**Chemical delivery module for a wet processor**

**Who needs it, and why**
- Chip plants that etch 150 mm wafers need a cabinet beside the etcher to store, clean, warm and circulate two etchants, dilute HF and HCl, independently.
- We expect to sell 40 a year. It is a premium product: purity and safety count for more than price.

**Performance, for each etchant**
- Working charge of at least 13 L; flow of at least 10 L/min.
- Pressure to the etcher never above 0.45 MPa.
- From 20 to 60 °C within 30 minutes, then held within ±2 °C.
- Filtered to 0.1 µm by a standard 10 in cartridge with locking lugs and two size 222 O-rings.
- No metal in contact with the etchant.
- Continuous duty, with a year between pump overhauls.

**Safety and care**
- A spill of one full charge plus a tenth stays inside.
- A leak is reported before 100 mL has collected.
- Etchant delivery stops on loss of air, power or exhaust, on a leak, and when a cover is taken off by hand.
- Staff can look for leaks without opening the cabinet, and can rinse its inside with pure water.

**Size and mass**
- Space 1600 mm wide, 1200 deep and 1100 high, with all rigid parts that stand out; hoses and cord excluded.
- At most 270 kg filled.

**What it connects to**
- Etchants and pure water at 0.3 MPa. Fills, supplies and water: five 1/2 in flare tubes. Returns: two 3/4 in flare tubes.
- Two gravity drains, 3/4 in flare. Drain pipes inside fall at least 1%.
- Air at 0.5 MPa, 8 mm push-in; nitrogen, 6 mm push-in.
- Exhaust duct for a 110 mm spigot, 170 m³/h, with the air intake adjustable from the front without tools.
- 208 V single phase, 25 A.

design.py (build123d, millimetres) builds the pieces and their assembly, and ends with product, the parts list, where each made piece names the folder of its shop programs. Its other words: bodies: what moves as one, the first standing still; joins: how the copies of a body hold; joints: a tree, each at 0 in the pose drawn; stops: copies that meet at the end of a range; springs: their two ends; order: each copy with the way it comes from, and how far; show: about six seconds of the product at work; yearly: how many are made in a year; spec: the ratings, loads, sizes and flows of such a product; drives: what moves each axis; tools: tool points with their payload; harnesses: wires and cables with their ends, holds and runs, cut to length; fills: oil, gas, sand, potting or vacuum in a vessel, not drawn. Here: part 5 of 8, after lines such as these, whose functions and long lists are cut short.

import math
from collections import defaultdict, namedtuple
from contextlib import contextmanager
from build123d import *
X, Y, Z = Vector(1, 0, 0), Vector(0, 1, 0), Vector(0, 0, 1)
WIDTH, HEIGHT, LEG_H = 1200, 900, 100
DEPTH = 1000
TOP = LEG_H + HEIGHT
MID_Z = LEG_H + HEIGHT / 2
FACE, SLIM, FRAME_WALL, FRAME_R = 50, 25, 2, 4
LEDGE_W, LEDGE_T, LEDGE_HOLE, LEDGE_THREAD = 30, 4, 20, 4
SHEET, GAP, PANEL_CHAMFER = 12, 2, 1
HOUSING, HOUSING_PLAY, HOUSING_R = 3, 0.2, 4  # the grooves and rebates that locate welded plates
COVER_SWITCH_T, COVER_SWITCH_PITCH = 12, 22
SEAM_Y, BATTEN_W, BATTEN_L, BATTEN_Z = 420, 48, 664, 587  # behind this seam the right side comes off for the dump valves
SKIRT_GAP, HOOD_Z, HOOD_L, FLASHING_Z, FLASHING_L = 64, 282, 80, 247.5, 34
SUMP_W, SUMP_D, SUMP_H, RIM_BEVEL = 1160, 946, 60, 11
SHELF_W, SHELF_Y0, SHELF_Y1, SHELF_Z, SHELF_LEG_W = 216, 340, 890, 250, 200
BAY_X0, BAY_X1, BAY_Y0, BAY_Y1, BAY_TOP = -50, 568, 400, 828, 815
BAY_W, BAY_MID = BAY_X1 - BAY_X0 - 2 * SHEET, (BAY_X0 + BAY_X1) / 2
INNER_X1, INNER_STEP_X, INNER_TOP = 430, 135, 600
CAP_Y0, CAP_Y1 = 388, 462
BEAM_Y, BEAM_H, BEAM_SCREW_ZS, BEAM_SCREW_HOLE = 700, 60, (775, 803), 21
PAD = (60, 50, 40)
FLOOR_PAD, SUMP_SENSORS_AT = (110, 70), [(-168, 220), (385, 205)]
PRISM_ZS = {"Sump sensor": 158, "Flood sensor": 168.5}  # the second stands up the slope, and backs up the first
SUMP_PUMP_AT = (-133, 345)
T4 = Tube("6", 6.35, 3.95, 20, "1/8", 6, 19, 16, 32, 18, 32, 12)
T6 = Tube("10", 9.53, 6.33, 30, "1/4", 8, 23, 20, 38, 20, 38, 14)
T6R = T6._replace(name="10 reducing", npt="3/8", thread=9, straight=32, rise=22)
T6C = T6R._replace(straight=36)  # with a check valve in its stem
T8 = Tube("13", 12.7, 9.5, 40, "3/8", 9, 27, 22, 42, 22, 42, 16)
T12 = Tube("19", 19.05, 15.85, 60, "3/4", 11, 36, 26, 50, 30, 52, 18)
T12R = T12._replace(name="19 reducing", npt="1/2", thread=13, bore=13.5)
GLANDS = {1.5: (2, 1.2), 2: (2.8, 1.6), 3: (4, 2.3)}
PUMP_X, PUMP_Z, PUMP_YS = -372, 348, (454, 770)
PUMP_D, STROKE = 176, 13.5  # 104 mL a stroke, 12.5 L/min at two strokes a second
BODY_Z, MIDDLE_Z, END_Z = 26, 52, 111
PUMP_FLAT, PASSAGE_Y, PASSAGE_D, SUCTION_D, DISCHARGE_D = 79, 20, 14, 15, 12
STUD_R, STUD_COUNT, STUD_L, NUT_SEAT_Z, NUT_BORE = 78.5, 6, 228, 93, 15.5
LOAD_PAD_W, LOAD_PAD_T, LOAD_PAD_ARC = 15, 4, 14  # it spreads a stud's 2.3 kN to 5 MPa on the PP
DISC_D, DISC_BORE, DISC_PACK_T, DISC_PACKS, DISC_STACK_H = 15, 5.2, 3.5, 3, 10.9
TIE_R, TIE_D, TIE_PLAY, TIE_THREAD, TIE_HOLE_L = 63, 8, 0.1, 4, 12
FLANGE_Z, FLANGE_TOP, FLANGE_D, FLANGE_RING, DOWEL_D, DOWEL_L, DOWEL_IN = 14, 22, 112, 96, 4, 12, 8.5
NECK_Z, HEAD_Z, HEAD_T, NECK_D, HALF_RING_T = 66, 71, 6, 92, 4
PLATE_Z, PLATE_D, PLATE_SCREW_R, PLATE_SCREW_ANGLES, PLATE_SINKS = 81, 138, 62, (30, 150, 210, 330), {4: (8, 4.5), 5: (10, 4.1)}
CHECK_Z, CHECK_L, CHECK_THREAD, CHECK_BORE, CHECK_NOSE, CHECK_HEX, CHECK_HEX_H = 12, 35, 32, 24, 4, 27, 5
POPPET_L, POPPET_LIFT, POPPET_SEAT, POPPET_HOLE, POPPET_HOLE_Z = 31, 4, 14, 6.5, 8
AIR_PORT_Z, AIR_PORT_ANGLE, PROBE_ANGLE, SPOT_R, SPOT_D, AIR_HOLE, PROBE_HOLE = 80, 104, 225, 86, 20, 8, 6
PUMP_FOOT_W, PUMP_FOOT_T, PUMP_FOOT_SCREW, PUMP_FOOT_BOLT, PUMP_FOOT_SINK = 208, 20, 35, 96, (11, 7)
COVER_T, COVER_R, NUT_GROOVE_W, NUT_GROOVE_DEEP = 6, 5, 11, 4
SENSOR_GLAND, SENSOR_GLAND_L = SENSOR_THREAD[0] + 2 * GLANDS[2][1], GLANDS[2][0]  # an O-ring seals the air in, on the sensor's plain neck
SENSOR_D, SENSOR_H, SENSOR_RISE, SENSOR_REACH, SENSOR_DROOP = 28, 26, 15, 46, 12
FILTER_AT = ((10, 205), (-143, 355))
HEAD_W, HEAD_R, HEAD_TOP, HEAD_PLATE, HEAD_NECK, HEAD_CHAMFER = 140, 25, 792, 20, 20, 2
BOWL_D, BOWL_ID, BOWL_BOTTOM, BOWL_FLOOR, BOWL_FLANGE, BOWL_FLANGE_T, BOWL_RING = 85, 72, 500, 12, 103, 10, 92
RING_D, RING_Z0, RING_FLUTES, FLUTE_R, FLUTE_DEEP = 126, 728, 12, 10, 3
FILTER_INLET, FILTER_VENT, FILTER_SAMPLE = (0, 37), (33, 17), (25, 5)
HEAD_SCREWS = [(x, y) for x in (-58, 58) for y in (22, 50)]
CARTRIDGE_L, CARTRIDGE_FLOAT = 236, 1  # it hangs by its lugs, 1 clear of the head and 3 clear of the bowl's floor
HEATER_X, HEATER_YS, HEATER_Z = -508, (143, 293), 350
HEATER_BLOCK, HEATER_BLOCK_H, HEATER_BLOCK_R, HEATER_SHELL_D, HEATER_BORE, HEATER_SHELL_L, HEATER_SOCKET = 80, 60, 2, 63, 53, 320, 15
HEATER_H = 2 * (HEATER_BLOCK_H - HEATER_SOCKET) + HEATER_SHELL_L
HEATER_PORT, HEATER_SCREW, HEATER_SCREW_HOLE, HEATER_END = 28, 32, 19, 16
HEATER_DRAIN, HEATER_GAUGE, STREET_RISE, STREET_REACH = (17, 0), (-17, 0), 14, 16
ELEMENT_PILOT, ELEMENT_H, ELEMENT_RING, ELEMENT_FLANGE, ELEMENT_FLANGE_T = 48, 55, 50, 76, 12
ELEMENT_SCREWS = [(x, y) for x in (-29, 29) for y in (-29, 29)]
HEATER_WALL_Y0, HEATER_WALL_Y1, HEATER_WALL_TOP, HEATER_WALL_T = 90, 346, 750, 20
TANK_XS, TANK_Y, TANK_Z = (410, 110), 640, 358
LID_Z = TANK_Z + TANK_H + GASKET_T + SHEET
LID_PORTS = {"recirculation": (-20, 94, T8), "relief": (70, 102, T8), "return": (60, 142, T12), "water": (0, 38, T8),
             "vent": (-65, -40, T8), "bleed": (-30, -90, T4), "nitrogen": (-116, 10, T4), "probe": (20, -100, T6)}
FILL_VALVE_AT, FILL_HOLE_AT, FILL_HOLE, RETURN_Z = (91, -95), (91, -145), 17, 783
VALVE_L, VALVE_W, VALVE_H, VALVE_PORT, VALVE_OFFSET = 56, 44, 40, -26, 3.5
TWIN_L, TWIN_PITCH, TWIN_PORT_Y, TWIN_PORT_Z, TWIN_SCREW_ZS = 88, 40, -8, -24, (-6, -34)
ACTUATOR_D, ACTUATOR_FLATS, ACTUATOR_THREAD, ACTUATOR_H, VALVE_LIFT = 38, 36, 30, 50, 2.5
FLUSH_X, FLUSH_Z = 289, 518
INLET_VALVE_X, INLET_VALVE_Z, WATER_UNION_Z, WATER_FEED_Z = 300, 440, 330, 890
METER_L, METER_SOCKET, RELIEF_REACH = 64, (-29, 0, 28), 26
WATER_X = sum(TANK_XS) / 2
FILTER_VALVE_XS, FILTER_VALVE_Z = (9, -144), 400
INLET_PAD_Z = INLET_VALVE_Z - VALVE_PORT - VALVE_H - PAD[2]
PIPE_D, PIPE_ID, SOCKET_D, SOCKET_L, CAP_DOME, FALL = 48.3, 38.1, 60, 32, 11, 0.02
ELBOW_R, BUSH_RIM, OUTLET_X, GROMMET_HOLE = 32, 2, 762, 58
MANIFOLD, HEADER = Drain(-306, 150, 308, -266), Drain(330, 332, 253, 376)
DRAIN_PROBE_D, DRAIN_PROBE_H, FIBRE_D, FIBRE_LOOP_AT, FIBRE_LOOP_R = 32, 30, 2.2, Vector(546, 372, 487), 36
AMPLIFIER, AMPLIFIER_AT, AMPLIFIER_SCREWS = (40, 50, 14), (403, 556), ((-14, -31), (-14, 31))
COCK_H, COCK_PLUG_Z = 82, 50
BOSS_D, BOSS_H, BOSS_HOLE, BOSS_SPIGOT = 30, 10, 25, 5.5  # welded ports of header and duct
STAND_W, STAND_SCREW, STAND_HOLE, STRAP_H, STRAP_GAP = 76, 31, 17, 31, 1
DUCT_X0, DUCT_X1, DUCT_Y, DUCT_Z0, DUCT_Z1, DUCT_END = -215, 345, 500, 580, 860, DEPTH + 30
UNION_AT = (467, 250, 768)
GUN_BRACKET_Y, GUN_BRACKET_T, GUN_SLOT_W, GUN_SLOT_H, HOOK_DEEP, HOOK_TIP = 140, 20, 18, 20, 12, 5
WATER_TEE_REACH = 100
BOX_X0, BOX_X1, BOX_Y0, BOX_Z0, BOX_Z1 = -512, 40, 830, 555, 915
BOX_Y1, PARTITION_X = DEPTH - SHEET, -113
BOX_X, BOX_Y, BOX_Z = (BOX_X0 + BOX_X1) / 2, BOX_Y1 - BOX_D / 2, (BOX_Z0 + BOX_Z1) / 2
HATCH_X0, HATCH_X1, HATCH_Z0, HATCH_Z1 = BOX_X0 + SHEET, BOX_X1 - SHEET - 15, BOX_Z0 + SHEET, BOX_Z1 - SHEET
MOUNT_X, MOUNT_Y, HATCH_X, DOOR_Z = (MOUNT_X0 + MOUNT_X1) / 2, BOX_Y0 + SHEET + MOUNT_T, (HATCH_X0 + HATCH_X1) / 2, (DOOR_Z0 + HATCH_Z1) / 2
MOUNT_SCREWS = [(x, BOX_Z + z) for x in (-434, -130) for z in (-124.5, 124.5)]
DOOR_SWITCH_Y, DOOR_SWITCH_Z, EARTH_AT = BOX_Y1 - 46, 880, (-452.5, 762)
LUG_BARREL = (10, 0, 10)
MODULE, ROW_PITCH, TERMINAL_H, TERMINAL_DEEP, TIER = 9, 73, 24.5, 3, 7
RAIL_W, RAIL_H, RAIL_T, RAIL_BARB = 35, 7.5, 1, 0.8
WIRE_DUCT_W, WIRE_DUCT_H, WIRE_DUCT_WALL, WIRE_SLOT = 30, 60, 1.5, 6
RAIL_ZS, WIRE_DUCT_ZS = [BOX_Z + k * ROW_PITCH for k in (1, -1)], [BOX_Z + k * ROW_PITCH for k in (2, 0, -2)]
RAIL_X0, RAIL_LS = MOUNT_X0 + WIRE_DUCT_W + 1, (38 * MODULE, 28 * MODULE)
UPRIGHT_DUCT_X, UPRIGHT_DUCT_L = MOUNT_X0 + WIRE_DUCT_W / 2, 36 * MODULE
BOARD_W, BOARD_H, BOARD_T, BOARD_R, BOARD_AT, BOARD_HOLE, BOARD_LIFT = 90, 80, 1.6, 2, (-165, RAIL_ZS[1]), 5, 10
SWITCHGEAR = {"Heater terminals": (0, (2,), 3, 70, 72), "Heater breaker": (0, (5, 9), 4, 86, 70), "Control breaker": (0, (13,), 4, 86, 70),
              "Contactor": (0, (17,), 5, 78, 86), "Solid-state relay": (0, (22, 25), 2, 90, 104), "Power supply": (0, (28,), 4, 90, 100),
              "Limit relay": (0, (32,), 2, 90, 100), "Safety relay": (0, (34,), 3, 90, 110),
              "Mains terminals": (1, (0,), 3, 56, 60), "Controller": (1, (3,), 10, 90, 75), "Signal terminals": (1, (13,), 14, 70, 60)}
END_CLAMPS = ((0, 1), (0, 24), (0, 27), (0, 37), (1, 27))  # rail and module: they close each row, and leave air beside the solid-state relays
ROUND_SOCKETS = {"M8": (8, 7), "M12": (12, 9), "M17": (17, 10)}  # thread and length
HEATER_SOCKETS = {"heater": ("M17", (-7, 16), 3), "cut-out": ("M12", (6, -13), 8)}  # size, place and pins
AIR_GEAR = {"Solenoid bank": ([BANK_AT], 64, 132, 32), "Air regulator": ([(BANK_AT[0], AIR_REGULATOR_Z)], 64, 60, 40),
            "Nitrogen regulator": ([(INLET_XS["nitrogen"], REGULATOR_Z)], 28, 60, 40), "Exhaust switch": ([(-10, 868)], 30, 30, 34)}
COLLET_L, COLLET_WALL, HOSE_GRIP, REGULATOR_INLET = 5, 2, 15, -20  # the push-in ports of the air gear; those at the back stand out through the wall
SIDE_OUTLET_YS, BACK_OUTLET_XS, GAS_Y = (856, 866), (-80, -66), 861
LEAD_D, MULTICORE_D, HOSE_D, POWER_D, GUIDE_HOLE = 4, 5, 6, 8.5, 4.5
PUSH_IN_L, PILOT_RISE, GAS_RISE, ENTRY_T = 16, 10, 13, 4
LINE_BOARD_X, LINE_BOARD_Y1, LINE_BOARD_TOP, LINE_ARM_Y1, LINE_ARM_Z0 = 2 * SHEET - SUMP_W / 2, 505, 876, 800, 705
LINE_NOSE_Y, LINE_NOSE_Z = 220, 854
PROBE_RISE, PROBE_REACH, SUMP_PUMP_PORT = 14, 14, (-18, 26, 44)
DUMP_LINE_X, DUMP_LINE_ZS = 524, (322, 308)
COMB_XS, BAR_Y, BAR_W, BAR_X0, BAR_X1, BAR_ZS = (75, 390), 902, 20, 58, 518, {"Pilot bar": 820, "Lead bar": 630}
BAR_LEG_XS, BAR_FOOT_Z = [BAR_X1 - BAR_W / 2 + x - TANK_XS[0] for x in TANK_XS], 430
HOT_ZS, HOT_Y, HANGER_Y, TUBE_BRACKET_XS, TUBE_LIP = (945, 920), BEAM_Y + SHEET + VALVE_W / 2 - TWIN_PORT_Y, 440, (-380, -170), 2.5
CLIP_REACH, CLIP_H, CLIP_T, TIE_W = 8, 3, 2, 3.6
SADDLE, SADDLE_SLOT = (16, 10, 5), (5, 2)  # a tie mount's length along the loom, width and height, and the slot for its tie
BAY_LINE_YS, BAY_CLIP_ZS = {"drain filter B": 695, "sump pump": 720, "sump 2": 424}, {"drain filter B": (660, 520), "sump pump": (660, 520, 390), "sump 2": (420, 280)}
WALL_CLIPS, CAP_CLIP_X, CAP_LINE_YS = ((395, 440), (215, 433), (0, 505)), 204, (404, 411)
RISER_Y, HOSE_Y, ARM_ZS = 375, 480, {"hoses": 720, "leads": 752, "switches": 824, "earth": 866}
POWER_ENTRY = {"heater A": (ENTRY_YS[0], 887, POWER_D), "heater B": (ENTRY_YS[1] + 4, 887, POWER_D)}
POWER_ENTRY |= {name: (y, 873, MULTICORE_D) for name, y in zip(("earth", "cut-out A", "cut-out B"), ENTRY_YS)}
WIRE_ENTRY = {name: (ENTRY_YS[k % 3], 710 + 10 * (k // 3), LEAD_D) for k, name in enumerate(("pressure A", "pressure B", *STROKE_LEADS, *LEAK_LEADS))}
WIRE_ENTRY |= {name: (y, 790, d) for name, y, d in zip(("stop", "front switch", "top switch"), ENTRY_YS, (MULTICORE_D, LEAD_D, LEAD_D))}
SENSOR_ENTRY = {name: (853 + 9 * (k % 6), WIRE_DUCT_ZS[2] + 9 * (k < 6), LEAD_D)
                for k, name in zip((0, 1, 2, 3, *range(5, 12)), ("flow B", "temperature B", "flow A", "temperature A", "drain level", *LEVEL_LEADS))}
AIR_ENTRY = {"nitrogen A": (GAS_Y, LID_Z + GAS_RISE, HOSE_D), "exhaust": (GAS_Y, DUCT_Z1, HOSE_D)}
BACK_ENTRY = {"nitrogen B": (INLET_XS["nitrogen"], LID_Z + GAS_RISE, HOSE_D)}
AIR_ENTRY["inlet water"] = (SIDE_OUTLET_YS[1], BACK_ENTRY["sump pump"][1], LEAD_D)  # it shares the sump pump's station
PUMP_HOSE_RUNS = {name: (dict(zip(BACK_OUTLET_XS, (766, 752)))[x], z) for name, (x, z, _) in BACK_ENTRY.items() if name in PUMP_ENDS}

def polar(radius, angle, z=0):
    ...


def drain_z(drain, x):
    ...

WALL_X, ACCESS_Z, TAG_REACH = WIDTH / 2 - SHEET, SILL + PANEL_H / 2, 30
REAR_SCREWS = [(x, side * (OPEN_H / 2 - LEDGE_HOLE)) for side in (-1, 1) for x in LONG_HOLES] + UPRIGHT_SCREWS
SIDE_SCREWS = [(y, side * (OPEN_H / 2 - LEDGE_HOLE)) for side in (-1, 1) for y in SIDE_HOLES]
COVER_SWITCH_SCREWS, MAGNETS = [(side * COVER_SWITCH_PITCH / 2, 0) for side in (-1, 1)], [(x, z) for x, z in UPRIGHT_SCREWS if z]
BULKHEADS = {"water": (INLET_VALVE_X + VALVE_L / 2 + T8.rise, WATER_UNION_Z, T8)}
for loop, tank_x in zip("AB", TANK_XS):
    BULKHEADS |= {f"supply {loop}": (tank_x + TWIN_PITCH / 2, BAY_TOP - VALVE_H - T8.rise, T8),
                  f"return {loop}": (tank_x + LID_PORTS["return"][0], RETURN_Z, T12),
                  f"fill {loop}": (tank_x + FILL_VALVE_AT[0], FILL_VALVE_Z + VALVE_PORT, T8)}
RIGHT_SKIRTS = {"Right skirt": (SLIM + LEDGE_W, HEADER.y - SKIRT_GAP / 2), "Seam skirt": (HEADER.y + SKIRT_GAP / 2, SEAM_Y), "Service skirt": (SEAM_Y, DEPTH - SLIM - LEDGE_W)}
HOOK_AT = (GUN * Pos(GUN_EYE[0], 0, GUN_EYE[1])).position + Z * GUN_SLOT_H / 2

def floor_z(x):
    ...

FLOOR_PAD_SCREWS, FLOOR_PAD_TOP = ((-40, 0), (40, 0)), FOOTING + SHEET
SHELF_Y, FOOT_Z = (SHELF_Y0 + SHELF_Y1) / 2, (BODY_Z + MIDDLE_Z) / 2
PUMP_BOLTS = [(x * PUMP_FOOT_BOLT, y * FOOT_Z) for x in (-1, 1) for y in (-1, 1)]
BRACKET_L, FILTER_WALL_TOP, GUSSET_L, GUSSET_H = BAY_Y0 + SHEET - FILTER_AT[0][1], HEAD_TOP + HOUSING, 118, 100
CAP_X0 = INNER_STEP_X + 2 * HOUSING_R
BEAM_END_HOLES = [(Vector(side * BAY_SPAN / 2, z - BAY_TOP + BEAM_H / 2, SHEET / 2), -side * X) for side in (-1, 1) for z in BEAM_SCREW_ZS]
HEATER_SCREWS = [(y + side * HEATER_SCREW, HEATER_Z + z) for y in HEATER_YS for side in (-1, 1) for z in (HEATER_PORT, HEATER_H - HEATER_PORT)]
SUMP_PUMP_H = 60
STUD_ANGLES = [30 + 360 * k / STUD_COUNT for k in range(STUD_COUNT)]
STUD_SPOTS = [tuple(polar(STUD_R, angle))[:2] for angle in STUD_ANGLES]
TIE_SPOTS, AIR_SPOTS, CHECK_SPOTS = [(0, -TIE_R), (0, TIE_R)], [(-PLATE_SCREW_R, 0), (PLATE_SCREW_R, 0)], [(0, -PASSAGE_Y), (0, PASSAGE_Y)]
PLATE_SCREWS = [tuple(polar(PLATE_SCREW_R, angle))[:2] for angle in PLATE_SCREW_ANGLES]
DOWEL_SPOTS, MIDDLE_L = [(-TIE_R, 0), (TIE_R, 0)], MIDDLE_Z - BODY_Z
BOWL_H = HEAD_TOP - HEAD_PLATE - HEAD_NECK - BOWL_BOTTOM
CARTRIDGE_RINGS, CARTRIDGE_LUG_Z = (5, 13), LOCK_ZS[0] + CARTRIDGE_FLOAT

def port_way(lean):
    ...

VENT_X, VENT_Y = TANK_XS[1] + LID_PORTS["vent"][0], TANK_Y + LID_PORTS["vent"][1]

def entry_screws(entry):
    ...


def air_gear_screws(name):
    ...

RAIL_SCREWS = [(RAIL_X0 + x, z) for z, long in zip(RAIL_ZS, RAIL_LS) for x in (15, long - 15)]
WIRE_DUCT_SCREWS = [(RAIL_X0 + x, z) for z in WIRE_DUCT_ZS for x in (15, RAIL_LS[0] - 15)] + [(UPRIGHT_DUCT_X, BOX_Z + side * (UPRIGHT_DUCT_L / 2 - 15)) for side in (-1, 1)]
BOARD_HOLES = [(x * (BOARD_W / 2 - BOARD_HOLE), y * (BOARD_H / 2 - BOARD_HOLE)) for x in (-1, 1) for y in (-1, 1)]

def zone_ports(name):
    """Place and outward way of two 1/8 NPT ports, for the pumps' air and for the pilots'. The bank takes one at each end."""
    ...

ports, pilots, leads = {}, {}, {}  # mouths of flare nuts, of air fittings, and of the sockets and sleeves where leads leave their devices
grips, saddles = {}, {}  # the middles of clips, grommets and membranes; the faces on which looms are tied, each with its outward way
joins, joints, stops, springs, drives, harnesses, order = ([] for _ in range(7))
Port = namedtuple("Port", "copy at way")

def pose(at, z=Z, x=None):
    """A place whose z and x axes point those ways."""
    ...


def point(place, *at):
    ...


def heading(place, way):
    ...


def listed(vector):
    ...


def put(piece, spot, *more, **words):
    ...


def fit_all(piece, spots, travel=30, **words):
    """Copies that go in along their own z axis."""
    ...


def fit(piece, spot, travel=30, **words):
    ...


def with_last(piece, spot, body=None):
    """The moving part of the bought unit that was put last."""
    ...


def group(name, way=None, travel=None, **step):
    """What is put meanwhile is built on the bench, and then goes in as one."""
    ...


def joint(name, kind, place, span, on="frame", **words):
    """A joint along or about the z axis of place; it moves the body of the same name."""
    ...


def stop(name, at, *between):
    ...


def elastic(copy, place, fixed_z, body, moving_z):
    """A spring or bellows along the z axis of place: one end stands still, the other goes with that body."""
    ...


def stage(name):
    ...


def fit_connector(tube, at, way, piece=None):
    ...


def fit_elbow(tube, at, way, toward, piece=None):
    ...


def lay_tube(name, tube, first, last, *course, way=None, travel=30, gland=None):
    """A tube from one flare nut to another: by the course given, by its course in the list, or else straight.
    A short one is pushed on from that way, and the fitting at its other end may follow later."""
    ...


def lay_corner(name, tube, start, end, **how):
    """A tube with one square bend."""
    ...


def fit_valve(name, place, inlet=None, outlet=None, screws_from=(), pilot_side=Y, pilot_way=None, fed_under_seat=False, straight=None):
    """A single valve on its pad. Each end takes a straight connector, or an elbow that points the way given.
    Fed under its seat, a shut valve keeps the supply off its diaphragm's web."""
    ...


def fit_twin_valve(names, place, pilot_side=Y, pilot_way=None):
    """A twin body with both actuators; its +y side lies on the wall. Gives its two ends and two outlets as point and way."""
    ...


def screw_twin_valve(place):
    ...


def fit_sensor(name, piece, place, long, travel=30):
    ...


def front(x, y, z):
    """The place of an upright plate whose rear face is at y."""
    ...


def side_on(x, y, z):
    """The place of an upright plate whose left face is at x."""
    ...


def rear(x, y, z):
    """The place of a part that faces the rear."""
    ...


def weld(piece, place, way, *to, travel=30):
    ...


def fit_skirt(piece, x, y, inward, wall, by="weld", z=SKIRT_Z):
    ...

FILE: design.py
def build_valve_beam():
    """With both diverters and the water valve on it, the beam comes down onto the tanks' tubes. It is screwed on, so that the tanks can come out."""
    for loop, side in zip("BA", (-1, 1)):
        ports[f"water {loop} out"] = Port(None, Vector(WATER_X + side * TWIN_PITCH / 2, BEAM_Y - VALVE_W / 2, BAY_TOP - VALVE_H - T8.straight), -Z)
        lay_corner("Rinse tube", T8, f"water {loop} out", f"lid {loop} water", way=-side * X, travel=T8.grip + 4)
    seat = front(BAY_MID, BEAM_Y + SHEET, BAY_TOP - BEAM_H / 2)
    with group("valve beam", Z, 120):
        beam = put("Valve beam", seat)
        fit_mounts(beam)
        for loop, x in zip("AB", TANK_XS):
            place = pose((x, BEAM_Y + SHEET + VALVE_W / 2, BAY_TOP), Z, -X)
            with group(f"diverter {loop}", Y, 60):
                ends, outlets = fit_twin_valve((f"supply {loop}", f"recirculate {loop}"), place)
                ports[f"supply {loop} out"], ports[f"recirculate {loop} out"] = fit_elbow(T8, *outlets[0], Y), fit_connector(T8, *outlets[1])
                relief, meter = pose(*ends[0], -Z), pose(*ends[1], Z)
                ports[f"relief {loop}"] = Port(fit("Relief valve", relief, 13), point(relief, T8.reach, 0, RELIEF_REACH), -Z)
                leads[f"flow {loop}"] = Port(fit("Flow meter", meter, 13), point(meter, *METER_SOCKET), -Z)
                ports[f"diverter {loop}"] = fit_elbow(T8, point(meter, 0, 0, METER_L), -X, Z)
            screw_twin_valve(place)
        place = Pos(WATER_X, BEAM_Y - VALVE_W / 2, BAY_TOP)
        with group("water valve", -Y, 40):
            ends, outlets = fit_twin_valve(("water B", "water A"), place, polar(1, 125))
            ports["water in"], ports["water on"] = fit_elbow(T8, *ends[0], Z), fit_elbow(T6R, *ends[1], heading(Rot(20, 0, 0), -Y))
            ports["water B out"], ports["water A out"] = (fit_connector(T8, *outlet, "Orifice connector") for outlet in outlets)
        screw_twin_valve(place)
    for at, way in BEAM_END_HOLES:
        fit("Screw M5x25", pose(point(seat, *at) - way * (SHEET - HOUSING), -way))
    return beam


def build_water_branch(inner, bay):
    """The tee that feeds gun and flush valve, and the flush valve on the inner wall. A check valve keeps the drains out of the pure water."""
    put("Wall cap", Pos(CAP_X0, CAP_Y0, INNER_TOP), to=[inner, bay[1]], by="weld", path=[[-HOUSING - 0.5, 0, 0], [0, 0, 2 * HOUSING], [0, -100, 0]])
    for name, y, aside in zip(("flush manifold", "flush header"), CAP_LINE_YS, (Y, -Y)):
        fit_clips(name, "Button screw M4x10", Z, -X, aside, [(CAP_CLIP_X, y, INNER_TOP + SHEET)])
    _, at, way = ports["water on"]
    ports["water tee in"] = Port(None, at + way * (WATER_TEE_REACH - T6.reach), -way)
    lay_tube("Water link", T6, "water on", "water tee in", way=way)
    fit_tee("water tee", T6, pose(at + way * WATER_TEE_REACH, -way, -X), 20, way)
    place = Pos(FLUSH_X, BAY_Y0 - VALVE_W / 2, FLUSH_Z)
    with group("flush valve", -Y, 40):
        ends, outlets = fit_twin_valve(("flush manifold", "flush header"), place, -Y, Z)
        ports["flush in"] = fit_connector(T6C, *ends[0], "Flush check valve")
        fit("Pipe plug", pose(*ends[1]), 12)
        ports["flush manifold out"], ports["flush header out"] = (fit_connector(T8, *outlet) for outlet in outlets)
    screw_twin_valve(place)


def fit_check_valve(name, place, discharge, body):
    """A suction poppet seats on the pump body, a discharge poppet on the end of its case."""
    out, seat = heading(place, Z), place * Pos(0, 0, CHECK_L) * Rot(180, 0, 0) if discharge else place
    with group(f"{name} check", out, 50):
        case = put("Check case", place)
        for piece in ("Poppet", "Poppet spring")[::1 if discharge else -1]:
            if piece == "Poppet":
                poppet = put(piece, seat, -out, 45, body=name)
            else:
                spring = put(piece, seat * Pos(0, 0, POPPET_SEAT), -out, 45)
    joint(name, "slide", seat, [0, POPPET_LIFT], holds_by="load")
    stop(name, 0, poppet, case if discharge else body)
    stop(name, POPPET_LIFT, poppet, body if discharge else case)
    elastic(spring, seat, CHECK_L, name, POPPET_SEAT)


def build_pump(loop, y, *ends):
    """Each end gives the turn of its case, its silencer, and the ways in which silencer and sensor lead point."""
    name, middle = f"pump {loop}", front(PUMP_X, y, PUMP_Z)
    halves, plates, cases = {"front": middle, "rear": middle * Rot(0, 180, 0)}, [], []
    with group(name, Z, 30):
        body = put("Pump body", middle)
        for end, half in halves.items():
            out = heading(half, Z)
            fit_check_valve(f"{name} {end} suction", half * Pos(0, -PASSAGE_Y, CHECK_Z), False, body)
            fit_check_valve(f"{name} {end} discharge", half * Pos(0, PASSAGE_Y, CHECK_Z), True, body)
            fit_all("Dowel", [half * Pos(u, v, FLANGE_TOP - DOWEL_IN) for u, v in DOWEL_SPOTS], 20, to=[body], by="press")  # the middle case shuts them in
            fit("Flange O-ring", half * Pos(0, 0, FLANGE_Z - GLANDS[3][1] / 2), 50)
            with group(f"{name} {end} bellows", out, 50):
                bellows = put("Bellows", half)
                for angle in (0, 180):
                    ring = half * Pos(0, 0, FLANGE_TOP) * Rot(0, 0, angle)
                    put("Flange ring", ring, heading(ring, X), 70)
            elastic(bellows, half, FLANGE_Z, name, HEAD_Z + HEAD_T)  # free at mid-stroke; its head is clamped to the drive plate, and only its folds are a spring
            case = Pos(out * FOOT_Z) * middle
            with group(f"{name} {end} middle case", out, 60):
                put("Middle case", case)
                for i in (-1, 1):
                    put("Case O-ring", case * Pos(0, 0, i * (MIDDLE_L - GLANDS[2][1]) / 2), -Y * i, 10)
                probe = pose(point(case, *polar(SPOT_R, PROBE_ANGLE)), heading(case, polar(1, PROBE_ANGLE)), -Y)
                leads[f"{name} {end} leak"] = Port(fit("Leak probe", probe), point(probe, PROBE_REACH, 0, PROBE_RISE), -Y)
                put("Pump foot", case, -Z, 30)
                fit_all("Screw M6x25", [pose(point(case, i * PUMP_FOOT_SCREW, SHELF_Z - PUMP_Z + PUMP_FOOT_SINK[1], 0), -Z) for i in (-1, 1)], 35)
        for u, v in TIE_SPOTS:
            with group(f"{name} {'upper' if v > 0 else 'lower'} tie rod", -Y, 170):
                put("Tie rod", middle * Pos(u, v), body=name)
                fit("Stem O-ring", middle * Pos(u, v), 90, body=name)
        for (end, half), (turn, silencer, exhaust_way, _) in zip(halves.items(), ends):
            for angle in (0, 180):
                ring = half * Pos(0, 0, HEAD_Z - HALF_RING_T) * Rot(0, 0, angle)
                put("Half ring", ring, heading(ring, X), 70, body=name)
            fit("Head O-ring", half * Pos(0, 0, HEAD_Z + HEAD_T - GLANDS[2][1] / 2), 10, body=name)
            plates.append(fit("Drive plate", half, body=name))
            # The screws of the drive plate are set with thread-locking compound
            fit_all("Screw M4x12", [half * Pos(u, v, PLATE_Z - PLATE_SINKS[4][1]) for u, v in PLATE_SCREWS], body=name)
            fit_all("Shoulder screw", [half * Pos(u, v, HEAD_Z) for u, v in TIE_SPOTS], body=name)
            case = half * Rot(0, 0, turn)
            cases.append(fit("End case", case, 50))
            valve = pose(point(case, *polar(SPOT_R, AIR_PORT_ANGLE, AIR_PORT_Z)), heading(case, polar(1, AIR_PORT_ANGLE)), exhaust_way)
            pilots[f"{name} {end}"] = Port(fit("Quick exhaust", valve, 15), point(valve, -24, 0, 16), heading(valve, -X))
            fit(silencer, pose(point(valve, 14, 0, 16), heading(valve, X)), 12)
        fit_all("Case stud", [middle * Pos(u, v, STUD_L / 2) for u, v in STUD_SPOTS], 260)
        for (end, half), (*_, lead_way) in zip(halves.items(), ends):
            fit_all("Load pad", [half * Pos(0, 0, NUT_SEAT_Z) * Rot(0, 0, angle) for angle in STUD_ANGLES])
            fit_all("Disc spring stack", [half * Pos(u, v, NUT_SEAT_Z + LOAD_PAD_T) for u, v in STUD_SPOTS])
            fit_all("Nut M5", [half * Pos(u, v, NUT_SEAT_Z + LOAD_PAD_T + DISC_STACK_H) for u, v in STUD_SPOTS])
            fit("Sensor O-ring", half * Pos(0, 0, END_Z - SENSOR_GLAND_L / 2), 10)
            fit("Pump cover", half * Pos(0, 0, END_Z), 10)
            sensor = pose(point(half, 0, 0, END_Z + COVER_T), heading(half, Z), lead_way)
            leads[f"{name} {end} stroke"] = Port(fit("Stroke sensor", sensor), point(sensor, SENSOR_REACH, 0, SENSOR_RISE), lead_way)
        ports[f"{name} in"] = fit_connector(T12R, point(middle, PUMP_FLAT, -PASSAGE_Y, 0), X)
        ports[f"{name} out"] = fit_connector(T8, point(middle, PUMP_FLAT, PASSAGE_Y, 0), X)
    fit_all("Screw M6x25", [Pos(PUMP_X + u, y + v, SHELF_Z + SHEET) for u, v in PUMP_BOLTS])
    joint(name, "slide", middle * Pos(0, TIE_R, 0), [-STROKE / 2, STROKE / 2])
    for way, plate, case in zip((1, -1), plates, cases):
        stop(name, way * STROKE / 2, plate, case)
    drives.append({"joint": name, "by": [cases[0], plates[0]], "rated": 2300, "peak": 3450, "speed": 27, "brake": False})  # 7700 mm2 at 0.3 and 0.45 MPa


def build_filter(loop, x, y):
    head, bowl, mouth = Pos(x, y, HEAD_TOP), Pos(x, y, BOWL_BOTTOM), Pos(x, y, BOWL_BOTTOM + BOWL_H)
    with group(f"filter {loop}", -Y, 70):
        socket = put("Filter head", head)
        ports[f"filter {loop} out"] = fit_connector(T8, head.position, Z)
        ports[f"filter {loop} in"] = fit_connector(T8, point(head, *FILTER_INLET), Z)
        ports[f"filter {loop} bleed"] = fit_connector(T4, point(head, *FILTER_VENT), Z)
        with group(f"bowl {loop}", -Z, 40):
            put("Filter bowl", bowl)
            fit("Bowl O-ring", mouth * Pos(0, 0, -GLANDS[3][1] / 2), 10)
            with group(f"cartridge {loop}", Z, BOWL_H, turn={"at": listed(mouth.position), "axis": listed(Z), "angle": 90}):
                put("Cartridge", mouth * Pos(0, 0, -CARTRIDGE_FLOAT))
                for z in CARTRIDGE_RINGS:
                    fit("Cartridge O-ring", mouth * Pos(0, 0, z - CARTRIDGE_FLOAT), to=[socket], by="press")  # a push fit in the socket
        put("Filter ring", Pos(x, y, RING_Z0), -Z, BOWL_H + 30)
        ports[f"filter {loop} drain"] = fit_connector(T8, bowl.position, -Z)
        ports[f"filter {loop} sample"] = fit_connector(T4, point(bowl, *FILTER_SAMPLE), -Z)
    fit_all("Screw M6x25", [head * Pos(u, v, SHEET) for u, v in HEAD_SCREWS])


def fit_cock(name, at, way, handle):
    """A stopcock with its handle toward that side. Gives the mouth of its nut."""
    cock, plug = fit("Sample cock", pose(at, way, handle), 12), pose(at + way * COCK_PLUG_Z, handle, way)
    joint(name, "hinge", plug, [0, 90], holds_by=[cock, with_last("Cock plug", plug, name)])
    return Port(cock, at + way * COCK_H, way)


def build_heater(loop, y):
    foot, head = Pos(HEATER_X, y, HEATER_Z), pose((HEATER_X, y, HEATER_Z + HEATER_H), -Z, X)
    with group(f"heater {loop}", Z, 60):
        block_below = put("Heater foot", foot)
        shell = weld("Heater shell", foot * Pos(0, 0, HEATER_BLOCK_H - HEATER_SOCKET), Z, block_below)
        weld("Heater head", head, Z, shell)
        put("Element O-ring", head * Pos(0, 0, GLANDS[3][1] / 2), Z, 10)
        element = fit("Heating element", Pos(head.position), HEATER_H)
        fit_all("Screw M6x25", [Pos(point(head, u, v, -ELEMENT_FLANGE_T)) for u, v in ELEMENT_SCREWS], ELEMENT_H + 20)
        for word, (size, spot, _) in HEATER_SOCKETS.items():
            leads[f"{word} {loop}"] = Port(element, head.position + Vector(*spot, ELEMENT_H + ROUND_SOCKETS[size][1]), Z)
        for word, end in (("in", foot), ("out", head)):
            ports[f"heater {loop} {word}"] = fit_elbow(T8, point(end, 0, HEATER_BLOCK / 2, HEATER_PORT), heading(end, Y), Z)
        fit_sensor(f"pressure {loop}", "Pressure sensor", pose(point(foot, *HEATER_GAUGE), -Z), 44)
        bend = pose(point(foot, *HEATER_DRAIN), -Z, Y)
        fit("Street elbow", bend, 10)
        ports[f"heater {loop} drain"] = fit_cock(f"drain heater {loop}", point(bend, STREET_REACH, 0, STREET_RISE), Y, X)
    fit_all("Screw M6x35", [pose((HEATER_X - HEATER_BLOCK / 2 - HEATER_WALL_T, v, z), -X) for v, z in HEATER_SCREWS if abs(v - y) < HEATER_BLOCK / 2], 40)


def build_floor_gear():
    for loop, x, (_, y), flow in zip("AB", FILTER_VALVE_XS, FILTER_AT, (-X, X)):
        fit_valve(f"drain filter {loop}", pose((x, y + BRACKET_L - SHEET - VALVE_W / 2, FILTER_VALVE_Z - VALVE_PORT), Z, flow), -Y, -Y, [[0, -BAY_Y0, 0]], -X, Y)
    *sensors, pump = (Pos(x, y, FLOOR_PAD_TOP) for x, y in (*SUMP_SENSORS_AT, SUMP_PUMP_AT))
    for number, (piece, sensor) in enumerate(zip(PRISM_ZS, sensors), 1):
        fit_sensor(f"sump {number}", piece, sensor, 20)
    pilots["sump pump"] = Port(put("Sump pump", pump, path=[[0, 0, SUMP_H + 10], [0, -BAY_Y0, 0]]), point(pump, *SUMP_PUMP_PORT) + Y * COLLET_L, Y)
    ports["sump pump"] = fit_connector(T6, point(pump, 0, 0, SUMP_PUMP_H), Z)
    fit_all("Sump screw", [place * Pos(u, v, 4) for place in (*sensors, pump) for u, v in FLOOR_PAD_SCREWS], 15)


def drain_place(drain, x):
    """On the pipe's axis, as far from its closed end as x is from drain.x."""
    return pose((drain.x, drain.y, drain.z), (1, 0, -FALL), (FALL, 0, 1)) * Pos(0, 0, x - drain.x)


def weld_boss(piece, at, way, pipe):
    """Gives the middle of its face."""
    weld(piece, pose(at, way), way, pipe, travel=10)
    return Vector(at) + way * BOSS_H

def build_drain(word, drain, taps):
    """A capped pipe on its stand. Gives the pipe."""
    start, seat = drain_place(drain, drain.x), side_on(drain.stand - SHEET / 2, drain.y, drain_z(drain, drain.stand))
    stand = weld(f"{word.title()} stand", seat, Z, "Sump floor-1")
    with group(word, Z, 30):
        pipe = put(f"Drain {word}", start, to=[stand], by="clamp")
        cap = put(f"{word.title()} cap", start, heading(start, -Z), 40, [pipe], "glue")
        # One-piece elbows go in first, while they have room to swing; the swivel elbow of the sump pump follows
        for name, (x, lean, tube) in sorted(taps.items(), key=lambda tap: -tap[1][2].d):
            way = heading(start, port_way(lean))
            at = drain_place(drain, x).position + way * (SOCKET_D if name == "breather" else PIPE_D) / 2
            if drain == HEADER:
                at = weld_boss("Header boss" if tube == T8 else "Small header boss", at, way, cap if name == "breather" else pipe)
            if name == "breather":
                fit("Breather", pose(at, way), 15)
            elif name == "probe":
                fit_sensor("drain probe", "Drain probe", pose(at, way), DRAIN_PROBE_H, 40)
            elif name.startswith("sample"):
                ports[f"{word} {name}"] = fit_cock(name, at, way, heading(start, Z))
            elif name.startswith(("dump", "heater")):
                ports[f"{word} {name}"] = fit_connector(tube, at, way)
            else:
                ports[f"{word} {name}"] = fit_elbow(tube, at, way, heading(start, -Z) if lean else Y)
    put("Pipe strap", seat, Z, 30, [pipe], "clamp")
    fit_all("Screw M5x45", [pose(point(seat, i * STAND_SCREW, STRAP_H, SHEET / 2)) for i in (-1, 1)], 50)
    return pipe


def fit_bulkhead(piece, tube, place):
    """A union through a wall, with its lock nut. Gives the mouth behind the wall."""
    union, inward = fit(piece, place, tube.straight + 5), heading(place, -Z)
    put(f"Bulkhead nut {tube.name}", place * Pos(0, 0, -SHEET - 6), inward, tube.straight)
    return Port(union, place.position + inward * tube.straight, inward)


def screw_side_panel(i, y0=0, y1=DEPTH):
    """The screws between these two depths. On the right, two panels meet on a batten."""
    fit_all("Panel screw", [pose((i * WIDTH / 2, DEPTH / 2 + y, MID_Z + z), X * i) for y, z in SIDE_SCREWS if y0 < DEPTH / 2 + y < y1], 20)


def build_right_side(pipes):
    """The right panel with the gun's brackets, and the drain outlets. Gives the gun's hook."""
    with group("right panel", X, 300):
        panel = put("Right panel", side_on(WALL_X, DEPTH / 2, MID_Z))
        weld("Union bracket", Pos(*UNION_AT) * Pos(0, 0, -SHEET), -X, panel)
        ports["gun union"] = fit_bulkhead("Bulkhead union 10", T6, Pos(*UNION_AT))
        weld("Panel batten", side_on(WALL_X + HOUSING - SHEET, SEAM_Y, BATTEN_Z), -X, panel)
        for piece in ("Right skirt", "Seam skirt"):
            fit_skirt(piece, WALL_X, sum(RIGHT_SKIRTS[piece]) / 2, -X, panel)
        fit_skirt("Header hood", WALL_X, HEADER.y, -X, panel, z=HOOD_Z)
        fit_mounts(panel)
    screw_side_panel(1, y1=SEAM_Y)
    with group("gun bracket", path=[[-75, 0, -60], [0, -300, 0]]):
        bracket = put("Gun bracket", front(HOOK_AT.X, GUN_BRACKET_Y, HOOK_AT.Z), to=[panel], by="weld")
        hook = weld("Gun hook", side_on(HOOK_AT.X - SHEET / 2, GUN_BRACKET_Y - GUN_BRACKET_T, HOOK_AT.Z), -Y, bracket)
    for word, drain, pipe in zip(("manifold", "header"), (MANIFOLD, HEADER), pipes):
        fit("Pipe grommet", side_on(WIDTH / 2, drain.y, drain_z(drain, WALL_X + SHEET / 2)), 15)
        corner = drain_place(drain, OUTLET_X)
        along, down = heading(corner, Z), heading(corner, -X)
        bend = put("Drain elbow", pose(corner.position, -along, down), along, 40, [pipe], "glue")
        rim = corner.position + down * (ELBOW_R + SOCKET_L)
        put("Drain bush", pose(rim, -down), down, 40, [bend], "glue")
        ports[f"{word} outlet"] = fit_connector(T12, rim + down * BUSH_RIM, down)
    return hook


def build_duct(beam, bay):
    """Stub and riser are welded to the bay wall. The run over the tanks plugs onto the riser and snaps into two rests, so that it lifts off."""
    foot, knee, turn, under = Vector(DUCT_X0, DUCT_Y, DUCT_Z0), Vector(DUCT_X0, DUCT_Y, DUCT_Z1), Vector(DUCT_X1, DUCT_Y, DUCT_Z1), DUCT_Z1 - PIPE_D / 2
    rests = [weld("Duct rest", side_on(BAY_X0 + SHEET - HOUSING, DUCT_Y, DUCT_Z1), Z, bay[0]), weld("Duct rest", front(DUCT_X1, BEAM_Y + HOUSING, DUCT_Z1), Z, beam)]
    stub = weld("Duct stub", pose((BAY_X0 + SHEET, DUCT_Y, DUCT_Z0), -X, Z), -X, bay[0], travel=180)
    weld("Duct riser", pose(foot + Z * ELBOW_R, Z, X), Z, weld("Duct elbow", pose(foot, X, Z), -X, stub, travel=36), travel=36)
    ports["duct A"] = Port(None, Vector(DUCT_X1, VENT_Y, under - BOSS_H - T8.straight), -Z)
    lay_tube("Vent tube A", T8, "lid A vent", "duct A", way=Z)
    with group("upper duct", path=[[0, 0, SOCKET_L + 2], [0, -100, 0], [0, 0, 220]]):
        cross = put("Duct cross", pose(knee + X * ELBOW_R, X, Z), to=rests[:1], by="snap")
        weld("Duct elbow", pose(knee, -Z, X), -X, cross, travel=36)
        tail = weld("Duct tail", pose(turn + Y * ELBOW_R, Y, Z), Y, weld("Duct elbow", pose(turn, -X, Y), X, cross, travel=36), travel=36)
        joins.append([tail, rests[1], "snap"])
        ports["duct B"] = fit_elbow(T8, weld_boss("Duct boss", (VENT_X, DUCT_Y, under), -Z, cross), -Z, Y)
        ports["duct A"] = fit_connector(T8, weld_boss("Duct boss", (DUCT_X1, VENT_Y, under), -Z, tail), -Z)
        tap = pose(weld_boss("Gauge boss", (DUCT_X1 - PIPE_D / 2, GAS_Y, DUCT_Z1), -X, tail), -X)
        pilots["exhaust"] = Port(fit("Gas fitting", tap, 10), point(tap, 0, 0, PUSH_IN_L), -X)


def fit_tee(name, tube, place, travel, come_from=None):
    copy = put(f"Tee {tube.name}", place, come_from, travel)
    for word, way in (("in", Z), ("out", -Z), ("branch", X)):
        ports[f"{name} {word}"] = Port(copy, point(place, *(way * tube.reach)), heading(place, way))


DUCT_PLACES = [*zip(("Top duct", "Wire duct", "Bottom duct"), [rear(RAIL_X0 + RAIL_LS[0] / 2, MOUNT_Y, z) for z in WIRE_DUCT_ZS]),
               ("Upright duct", pose((UPRIGHT_DUCT_X, MOUNT_Y, BOX_Z), Y, Z))]
DUCTS = ("Top duct-1", "Wire duct-1", "Bottom duct-1", "Upright duct-1")


def build_mounting_plate():
    """Rails, wire ducts, switchgear and the leak board."""
    with group("mounting plate", Y, 200):
        put("Mounting plate", front(MOUNT_X, MOUNT_Y, BOX_Z))
        rails = [fit(piece, rear(RAIL_X0 + long / 2, MOUNT_Y, z)) for piece, long, z in zip(("Power rail", "Control rail"), RAIL_LS, RAIL_ZS)]
        fit_all("Button screw M4x6", [rear(x, MOUNT_Y + RAIL_T, z) for x, z in RAIL_SCREWS], 20)
        leads["plate"] = fit_earth_lug(pose((EARTH_AT[0], MOUNT_Y, EARTH_AT[1]), Y, X))
        for piece, place in DUCT_PLACES:
            fit(piece, place, 70)
        fit_all("Button screw M4x6", [rear(x, MOUNT_Y + WIRE_DUCT_WALL, z) for x, z in WIRE_DUCT_SCREWS], 70)
        for piece, (rail, stations, modules, *_) in SWITCHGEAR.items():
            fit_all(piece, [rear(RAIL_X0 + MODULE * (first + modules / 2), MOUNT_Y + RAIL_H, RAIL_ZS[rail]) for first in stations], 120, to=[rails[rail]], by="snap")
        for rail, station in END_CLAMPS:
            fit("End clamp", rear(RAIL_X0 + MODULE * (station + 0.5), MOUNT_Y + RAIL_H, RAIL_ZS[rail]), 120, to=[rails[rail]], by="snap")
        fit_all("Board spacer", [BOARD_PLACE * Pos(u, v, -BOARD_LIFT) for u, v in BOARD_HOLES], 70)
        fit("Leak board", BOARD_PLACE, 70)
        fit_all("Button screw M3x6", [BOARD_PLACE * Pos(u, v, BOARD_T) for u, v in BOARD_HOLES], 70)
        stage("plate")
    fit_all("Button screw M4x12", [rear(x, MOUNT_Y, z) for x, z in MOUNT_SCREWS], 120)


def build_rear():
    """The rear panel with collar, bulkhead unions and the wired control box. Gives the back of the box."""
    with group("rear panel", Y, 220):
        panel = put("Rear panel", front(0, DEPTH, MID_Z))
        weld("Exhaust collar", rear(DUCT_X1, BOX_Y1, DUCT_Z1), Y, panel)
        fit_skirt("Rear skirt", 0, BOX_Y1, -Y, panel)
        decks = [weld("Box deck", pose((BOX_X, BOX_Y, z), inward, X), -Y, panel) for z, inward in ((BOX_Z0, Z), (BOX_Z1, -Z))]
        walls = [weld(f"Box {word}", side_on(x, BOX_Y, BOX_Z), -Y, *decks, *root, travel=160)
                 for word, x, root in (("left wall", BOX_X0, [panel]), ("partition", PARTITION_X, []), ("right wall", BOX_X1 - SHEET, [panel]))]
        back = weld("Box back", front(BOX_X, BOX_Y0 + SHEET, BOX_Z), -Y, *decks, *walls)
        for name, (x, z, tube) in BULKHEADS.items():
            ports[f"{name} union"] = fit_bulkhead(f"Bulkhead union {tube.name}", tube, pose((x, DEPTH, z), Y, Z))
        pad = Pos(INLET_VALVE_X, BOX_Y1 - VALVE_W / 2, INLET_PAD_Z)
        weld("Valve pad", pad, -Y, panel)
        fit_valve("inlet water", pose(point(pad, 0, 0, PAD[2] + VALVE_H), Z, -X), -Y, Z, pilot_side=-Y, fed_under_seat=True)
        lay_tube("Water inlet tube", T8, "water union", "inlet water in", way=-Y)
        for word, entry, x, out in (("Power", POWER_ENTRY, BOX_X0 - ENTRY_T, -X), ("Wire", WIRE_ENTRY, BOX_X0 - ENTRY_T, -X),
                                    ("Air", AIR_ENTRY, BOX_X1, X), ("Sensor", SENSOR_ENTRY, BOX_X1, X)):
            place = side_on(x, BOX_Y, BOX_Z)
            plate = put(f"{word} entry plate", place, out, 20)
            grips.update({f"{name} entry": Port(plate, Vector(x + ENTRY_T / 2, y, z), -out) for name, (y, z, _) in entry.items()})
            fit_all("Button screw M4x12", [pose(point(place, u, v, ENTRY_T * (out == X)), out) for u, v in entry_screws(entry)], 15)
        combs = [weld("Line comb", side_on(x - SHEET / 2, 0, 0), -Y, panel) for x in COMB_XS]
        for piece in BAR_ZS:
            weld(piece, front(0, BAR_Y + SHEET, 0), -Y, *combs)
        build_mounting_plate()
        for piece, (spots, *_) in AIR_GEAR.items():
            place = rear(spots[0][0], BOX_Y0 + SHEET, spots[0][1])
            if piece in ("Solenoid bank", "Air regulator"):
                # The regulator comes in low, and is pushed up onto the short link under the bank
                with group(piece.lower(), path=[[0, 0, -PUSH_IN_L]] * (piece == "Air regulator") + [[0, 170, 0]]):
                    put(piece, place)
                    bend, straight = (pose(point(place, *at), heading(place, way), Y) for at, way in zone_ports(piece))
                    pilots[f"{piece} pumps"] = Port(fit("Air elbow", bend, 10), point(bend, PUSH_IN_L, 0, GAS_RISE), Y)
                    pilots[f"{piece} pilots"] = Port(fit("Air connector", straight, 10), point(straight, 0, 0, PUSH_IN_L), heading(straight, Z))
            else:
                fit(piece, place, 170)
            fit_all("Button screw M4x12", [rear(x, BOX_Y0 + SHEET + 3, z) for x, z in air_gear_screws(piece)], 80)
        fit_cover_switch("door", pose((PARTITION_X + SHEET, DOOR_SWITCH_Y, DOOR_SWITCH_Z), X, -Z), "Button screw M4x20")
        fit_mounts(decks[1], walls[0], back)
        stage("box")
    fit_all("Panel screw", [rear(x, DEPTH, MID_Z + z) for x, z in REAR_SCREWS], 20)
    return back


def fit_grommet(name, d, place, wall, along):
    grips[name] = Port(fit(f"Line grommet {d}", place, 20, to=[wall], by="press"), point(place, 0, 0, -SHEET / 2), along)


def fit_supports(board, box_back):
    put("Tube hanger", front(0, HANGER_Y + SHEET / 2, 0), to=[board], by="weld", path=[[60, 0, 0], [0, 0, 160]])
    for number, x in enumerate(TUBE_BRACKET_XS, 1):
        bracket = put("Tube bracket", side_on(x - SHEET / 2, 0, 0), to=[box_back], by="weld", path=[[0, -10, 0], [0, 0, 250]])
        for name, spot in PUMP_HOSE_RUNS.items():
            fit_grommet(f"{name} grommet {number}", HOSE_D, side_on(x + SHEET / 2, *spot), bracket, X)


def fit_clips(name, screw, out, along, aside, spots):
    """P-clips for one line on a face that looks that way. Each spot is the line's place on the face; aside is the way from the screw to it."""
    clips = [pose(Vector(at) - aside * CLIP_REACH, out, aside) for at in spots]
    for number, (copy, clip) in enumerate(zip(fit_all("Cable clip", clips, 10), clips), 1):
        grips[f"{name} clip {number}"] = Port(copy, point(clip, CLIP_REACH, 0, CLIP_H), along)
    fit_all(screw, [clip * Pos(0, 0, CLIP_T) for clip in clips], 12)


def floor_row(along, *spots):
    """A row of tie mounts on one slope of the sump's floor."""
    x = spots[0][0]
    return "Sump floor-1", Vector(floor_z(x) - floor_z(x + 1), 0, 1).normalized(), along, [(x, y, floor_z(x)) for x, y in spots]


LEDGE_LEAD_Y, LEDGE_UNDER, BEAM_UNDER = SLIM + LEDGE_HOLE - CLIP_REACH, TOP - SHEET - LEDGE_T, BAY_TOP - BEAM_H
FLUSH_LINE_X, LID_LEAD_X = 152, -42
# Rows of tie mounts: what carries them, the way that its face looks, the way of the loom toward the box, and their places
MOUNTS = {
    "shelf": ("Pump shelf-1", -X, -Y, [(PUMP_X - SHELF_W / 2, y, SHELF_Z - SHEET / 2) for y in (865, 720, 642, 604, 550, 420)]),
    "leg": ("Shelf leg-1", -Y, -X, [(x, PUMP_YS[0] - SHEET / 2, 200) for x in (-295, -440)]),
    "heater wall": ("Heater wall-1", X, Y, [(HEATER_X - HEATER_BLOCK / 2, y, 215) for y in (210, 310)]),
    "riser": ("Line board-1", X, Z, [(LINE_BOARD_X, RISER_Y, z) for z in (250, 335, 455, 575, 695)]),
    "arm": ("Line board-1", X, Y, [(LINE_BOARD_X, y, ARM_ZS["leads"]) for y in (440, 555, 670, 785)]),
    "switch arm": ("Line board-1", X, Y, [(LINE_BOARD_X, y, ARM_ZS["switches"]) for y in (350, 495, 640, 785)]),
    "stop arm": ("Line board-1", -X, Y, [(LINE_BOARD_X - SHEET, y, WIRE_ENTRY["stop"][1]) for y in (380, 515, 650, 785)]),
    "nose": ("Line board-1", X, Y, [(LINE_BOARD_X, LINE_NOSE_Y + 15, ARM_ZS["earth"])]),
    "earth arm": ("Line board-1", X, Y, [(LINE_BOARD_X, y, ARM_ZS["earth"]) for y in (690, 785)]),
    "ridge": ("Line board-1", Z, Y, [(LINE_BOARD_X - SHEET / 2, y, LINE_BOARD_TOP) for y in (265, 410, 530, 655, 780)]),
    "hose riser": ("Line board-1", X, Z, [(LINE_BOARD_X, HOSE_Y, z) for z in (540, 665)]),
    "hose arm": ("Line board-1", X, Y, [(LINE_BOARD_X, y, ARM_ZS["hoses"]) for y in (535, 630)]),
    "box back": ("Box back-1", -Y, Z, [(-450, BOX_Y0, z) for z in (575, 715)]),
    "box side": ("Box left wall-1", -X, -Z, [(BOX_X0, 925, 885)]),
    "box roof": ("Box deck-2", -Z, -Y, [(-55, 935, HATCH_Z1)]),
    "well": floor_row(Y, (-235, 330)),
    "floor": floor_row(-X, (-150, 432)),
    "pump line": floor_row(Y, (-151, 480), (-110, 620)),
    "slope": floor_row(X, (490, 215)),
    "sump wall": ("Sump side wall-2", -X, Y, [(SUMP_W / 2 - SHEET, 300, 195)]),
    "bay edge": ("Right bay wall-1", -Y, Z, [(BAY_X1 - SHEET / 2, BAY_Y0 + SHEET - HOUSING, z) for z in (235, 365)]),
    "bay side": ("Right bay wall-1", X, Y, [(BAY_X1, y, AMPLIFIER_AT[1]) for y in (460, 575, 690, 805)]),
    "fibre coil": ("Right panel-1", -X, -Z, [(WALL_X, FIBRE_LOOP_AT.Y, FIBRE_LOOP_AT.Z)]),
    "bay wall": ("Bay wall-1", -X, Y, [(BAY_X0, 650, 445)]),
    "inner wall": ("Inner wall-1", Y, Z, [(FILTER_VALVE_XS[0] - ACTUATOR_FLATS / 2 - PILOT_RISE, BAY_Y0 + SHEET, 560)]),
    "bay window": ("Bay wall-1", -X, Y, [(BAY_X0, 715, BACK_ENTRY["drain filter A"][1])]),
    "filter line": ("Tank lid-2", Z, Y, [(-8, 515, LID_Z)]),
    "flush lid": ("Tank lid-2", Z, Y, [(FLUSH_LINE_X, 505, LID_Z)]),
    "flush beam": ("Valve beam-1", -Z, Y, [(FLUSH_LINE_X, BEAM_Y + SHEET / 2, BEAM_UNDER)]),
    "nitrogen lid": ("Tank lid-1", Z, Y, [(TANK_XS[0] + LID_PORTS["nitrogen"][0], 790, LID_Z)]),
    "ledge": ("Long ledge-3", -Z, -X, [(x, LEDGE_LEAD_Y, LEDGE_UNDER) for x in (400, 280, 0, -300)]),
    "rail": ("Side rail-2", -Z, Y, [(-566, 110, TOP - FACE)]),
}
for number, (loop, tank_x) in enumerate(zip("AB", TANK_XS), 1):
    MOUNTS[f"lid {loop}"] = (f"Tank lid-{number}", Z, Y, [(tank_x + LID_LEAD_X, y, LID_Z) for y in (660, 800)])
    MOUNTS[f"fill {loop} beam"] = ("Valve beam-1", -Z, Y, [(tank_x + FILL_VALVE_AT[0], BEAM_Y + SHEET / 2, BEAM_UNDER)])
# Rows of ties that pass round the bars themselves
BAR_TIES = {
    "pilot bar": ("Pilot bar-1", -Y, -X, [(x, BAR_Y, BAR_ZS["Pilot bar"]) for x in (465, 402, 355, 215, 165, 135)]),
    "lead bar": ("Lead bar-1", -Y, -X, [(x, BAR_Y, BAR_ZS["Lead bar"]) for x in (465, 318, 170, 135)]),
    "air bar": ("Lead bar-1", Z, -X, [(x, BAR_Y + SHEET / 2, BAR_ZS["Lead bar"] + BAR_W / 2) for x in (485, 370, 255, 187, 150)]),
    "dump leg": ("Lead bar-1", X, Z, [(BAR_X1, BAR_Y + SHEET / 2, z) for z in (440, 580)]),
    "inlet leg": ("Lead bar-1", X, Z, [(BAR_LEG_XS[1] + BAR_W / 2, BAR_Y + SHEET / 2, 555)]),
    **{f"level {loop} leg": ("Lead bar-1", -Y, Z, [(x, BAR_Y, z) for z in (465, 542, 605)]) for loop, x in zip("AB", BAR_LEG_XS)},
}
for row, (bar, bar_face, loom_way, tie_spots) in BAR_TIES.items():
    saddles.update({f"{row} {k}": (Port(bar, Vector(at), loom_way), bar_face) for k, at in enumerate(tie_spots, 1)})


def fit_mounts(*hosts, piece="Tie mount", by="weld"):
    """Mounts are welded on, so that no screw pierces a wall or stands in the vapour."""
    for name, (host, out, along, spots) in MOUNTS.items():
        if host in hosts:
            seats = [pose(at, out, along - out * along.dot(out)) for at in spots]
            for number, (copy, seat) in enumerate(zip(fit_all(piece, seats, 10, to=[host], by=by), seats), 1):
                saddles[f"{name} {number}"] = Port(copy, point(seat, 0, 0, SADDLE[2]), along), out


def fit_holders():
    """The clips, grommets and tie mounts on the walls of the tank bay, while it is still empty."""
    fit_clips("wall", "Button screw M4x10", -Y, -X, Z, [(x, BAY_Y0, z) for x, z in WALL_CLIPS])
    for name, y in BAY_LINE_YS.items():
        rising = name != "sump 2"
        fit_clips(name, "Button screw M4x10", -X, Z if rising else -Z, -Y, [(BAY_X0, y, z) for z in sorted(BAY_CLIP_ZS[name], reverse=not rising)])
    for loop, z in zip("AB", DUMP_LINE_ZS):
        fit_grommet(f"dump {loop} grommet", LEAD_D, rear(DUMP_LINE_X, BAY_Y1, z), "Shelf beam-2", Y)
    fit_mounts("Inner wall-1", "Bay wall-1", "Right bay wall-1")


def fit_cover_switch(name, place, screw="Button screw M4x16"):
    leads[f"{name} switch"] = Port(fit("Cover switch", place, 15), point(place, 0, 30, COVER_SWITCH_T), heading(place, Z))
    fit_all(screw, [place * Pos(u, v, COVER_SWITCH_T) for u, v in COVER_SWITCH_SCREWS], 28)


def fit_earth_lug(place, screw="Button screw M4x6"):
    """The washer's teeth bite into bare metal below and the lug above. Gives the mouth of the lug."""
    fit("Toothed washer", place, 10)
    lug = place * Pos(0, 0, 1)
    mouth = Port(fit("Earth lug", lug, 10), point(lug, *LUG_BARREL), heading(lug, Z))
    fit(screw, place * Pos(0, 0, 2), 12)
    return mouth
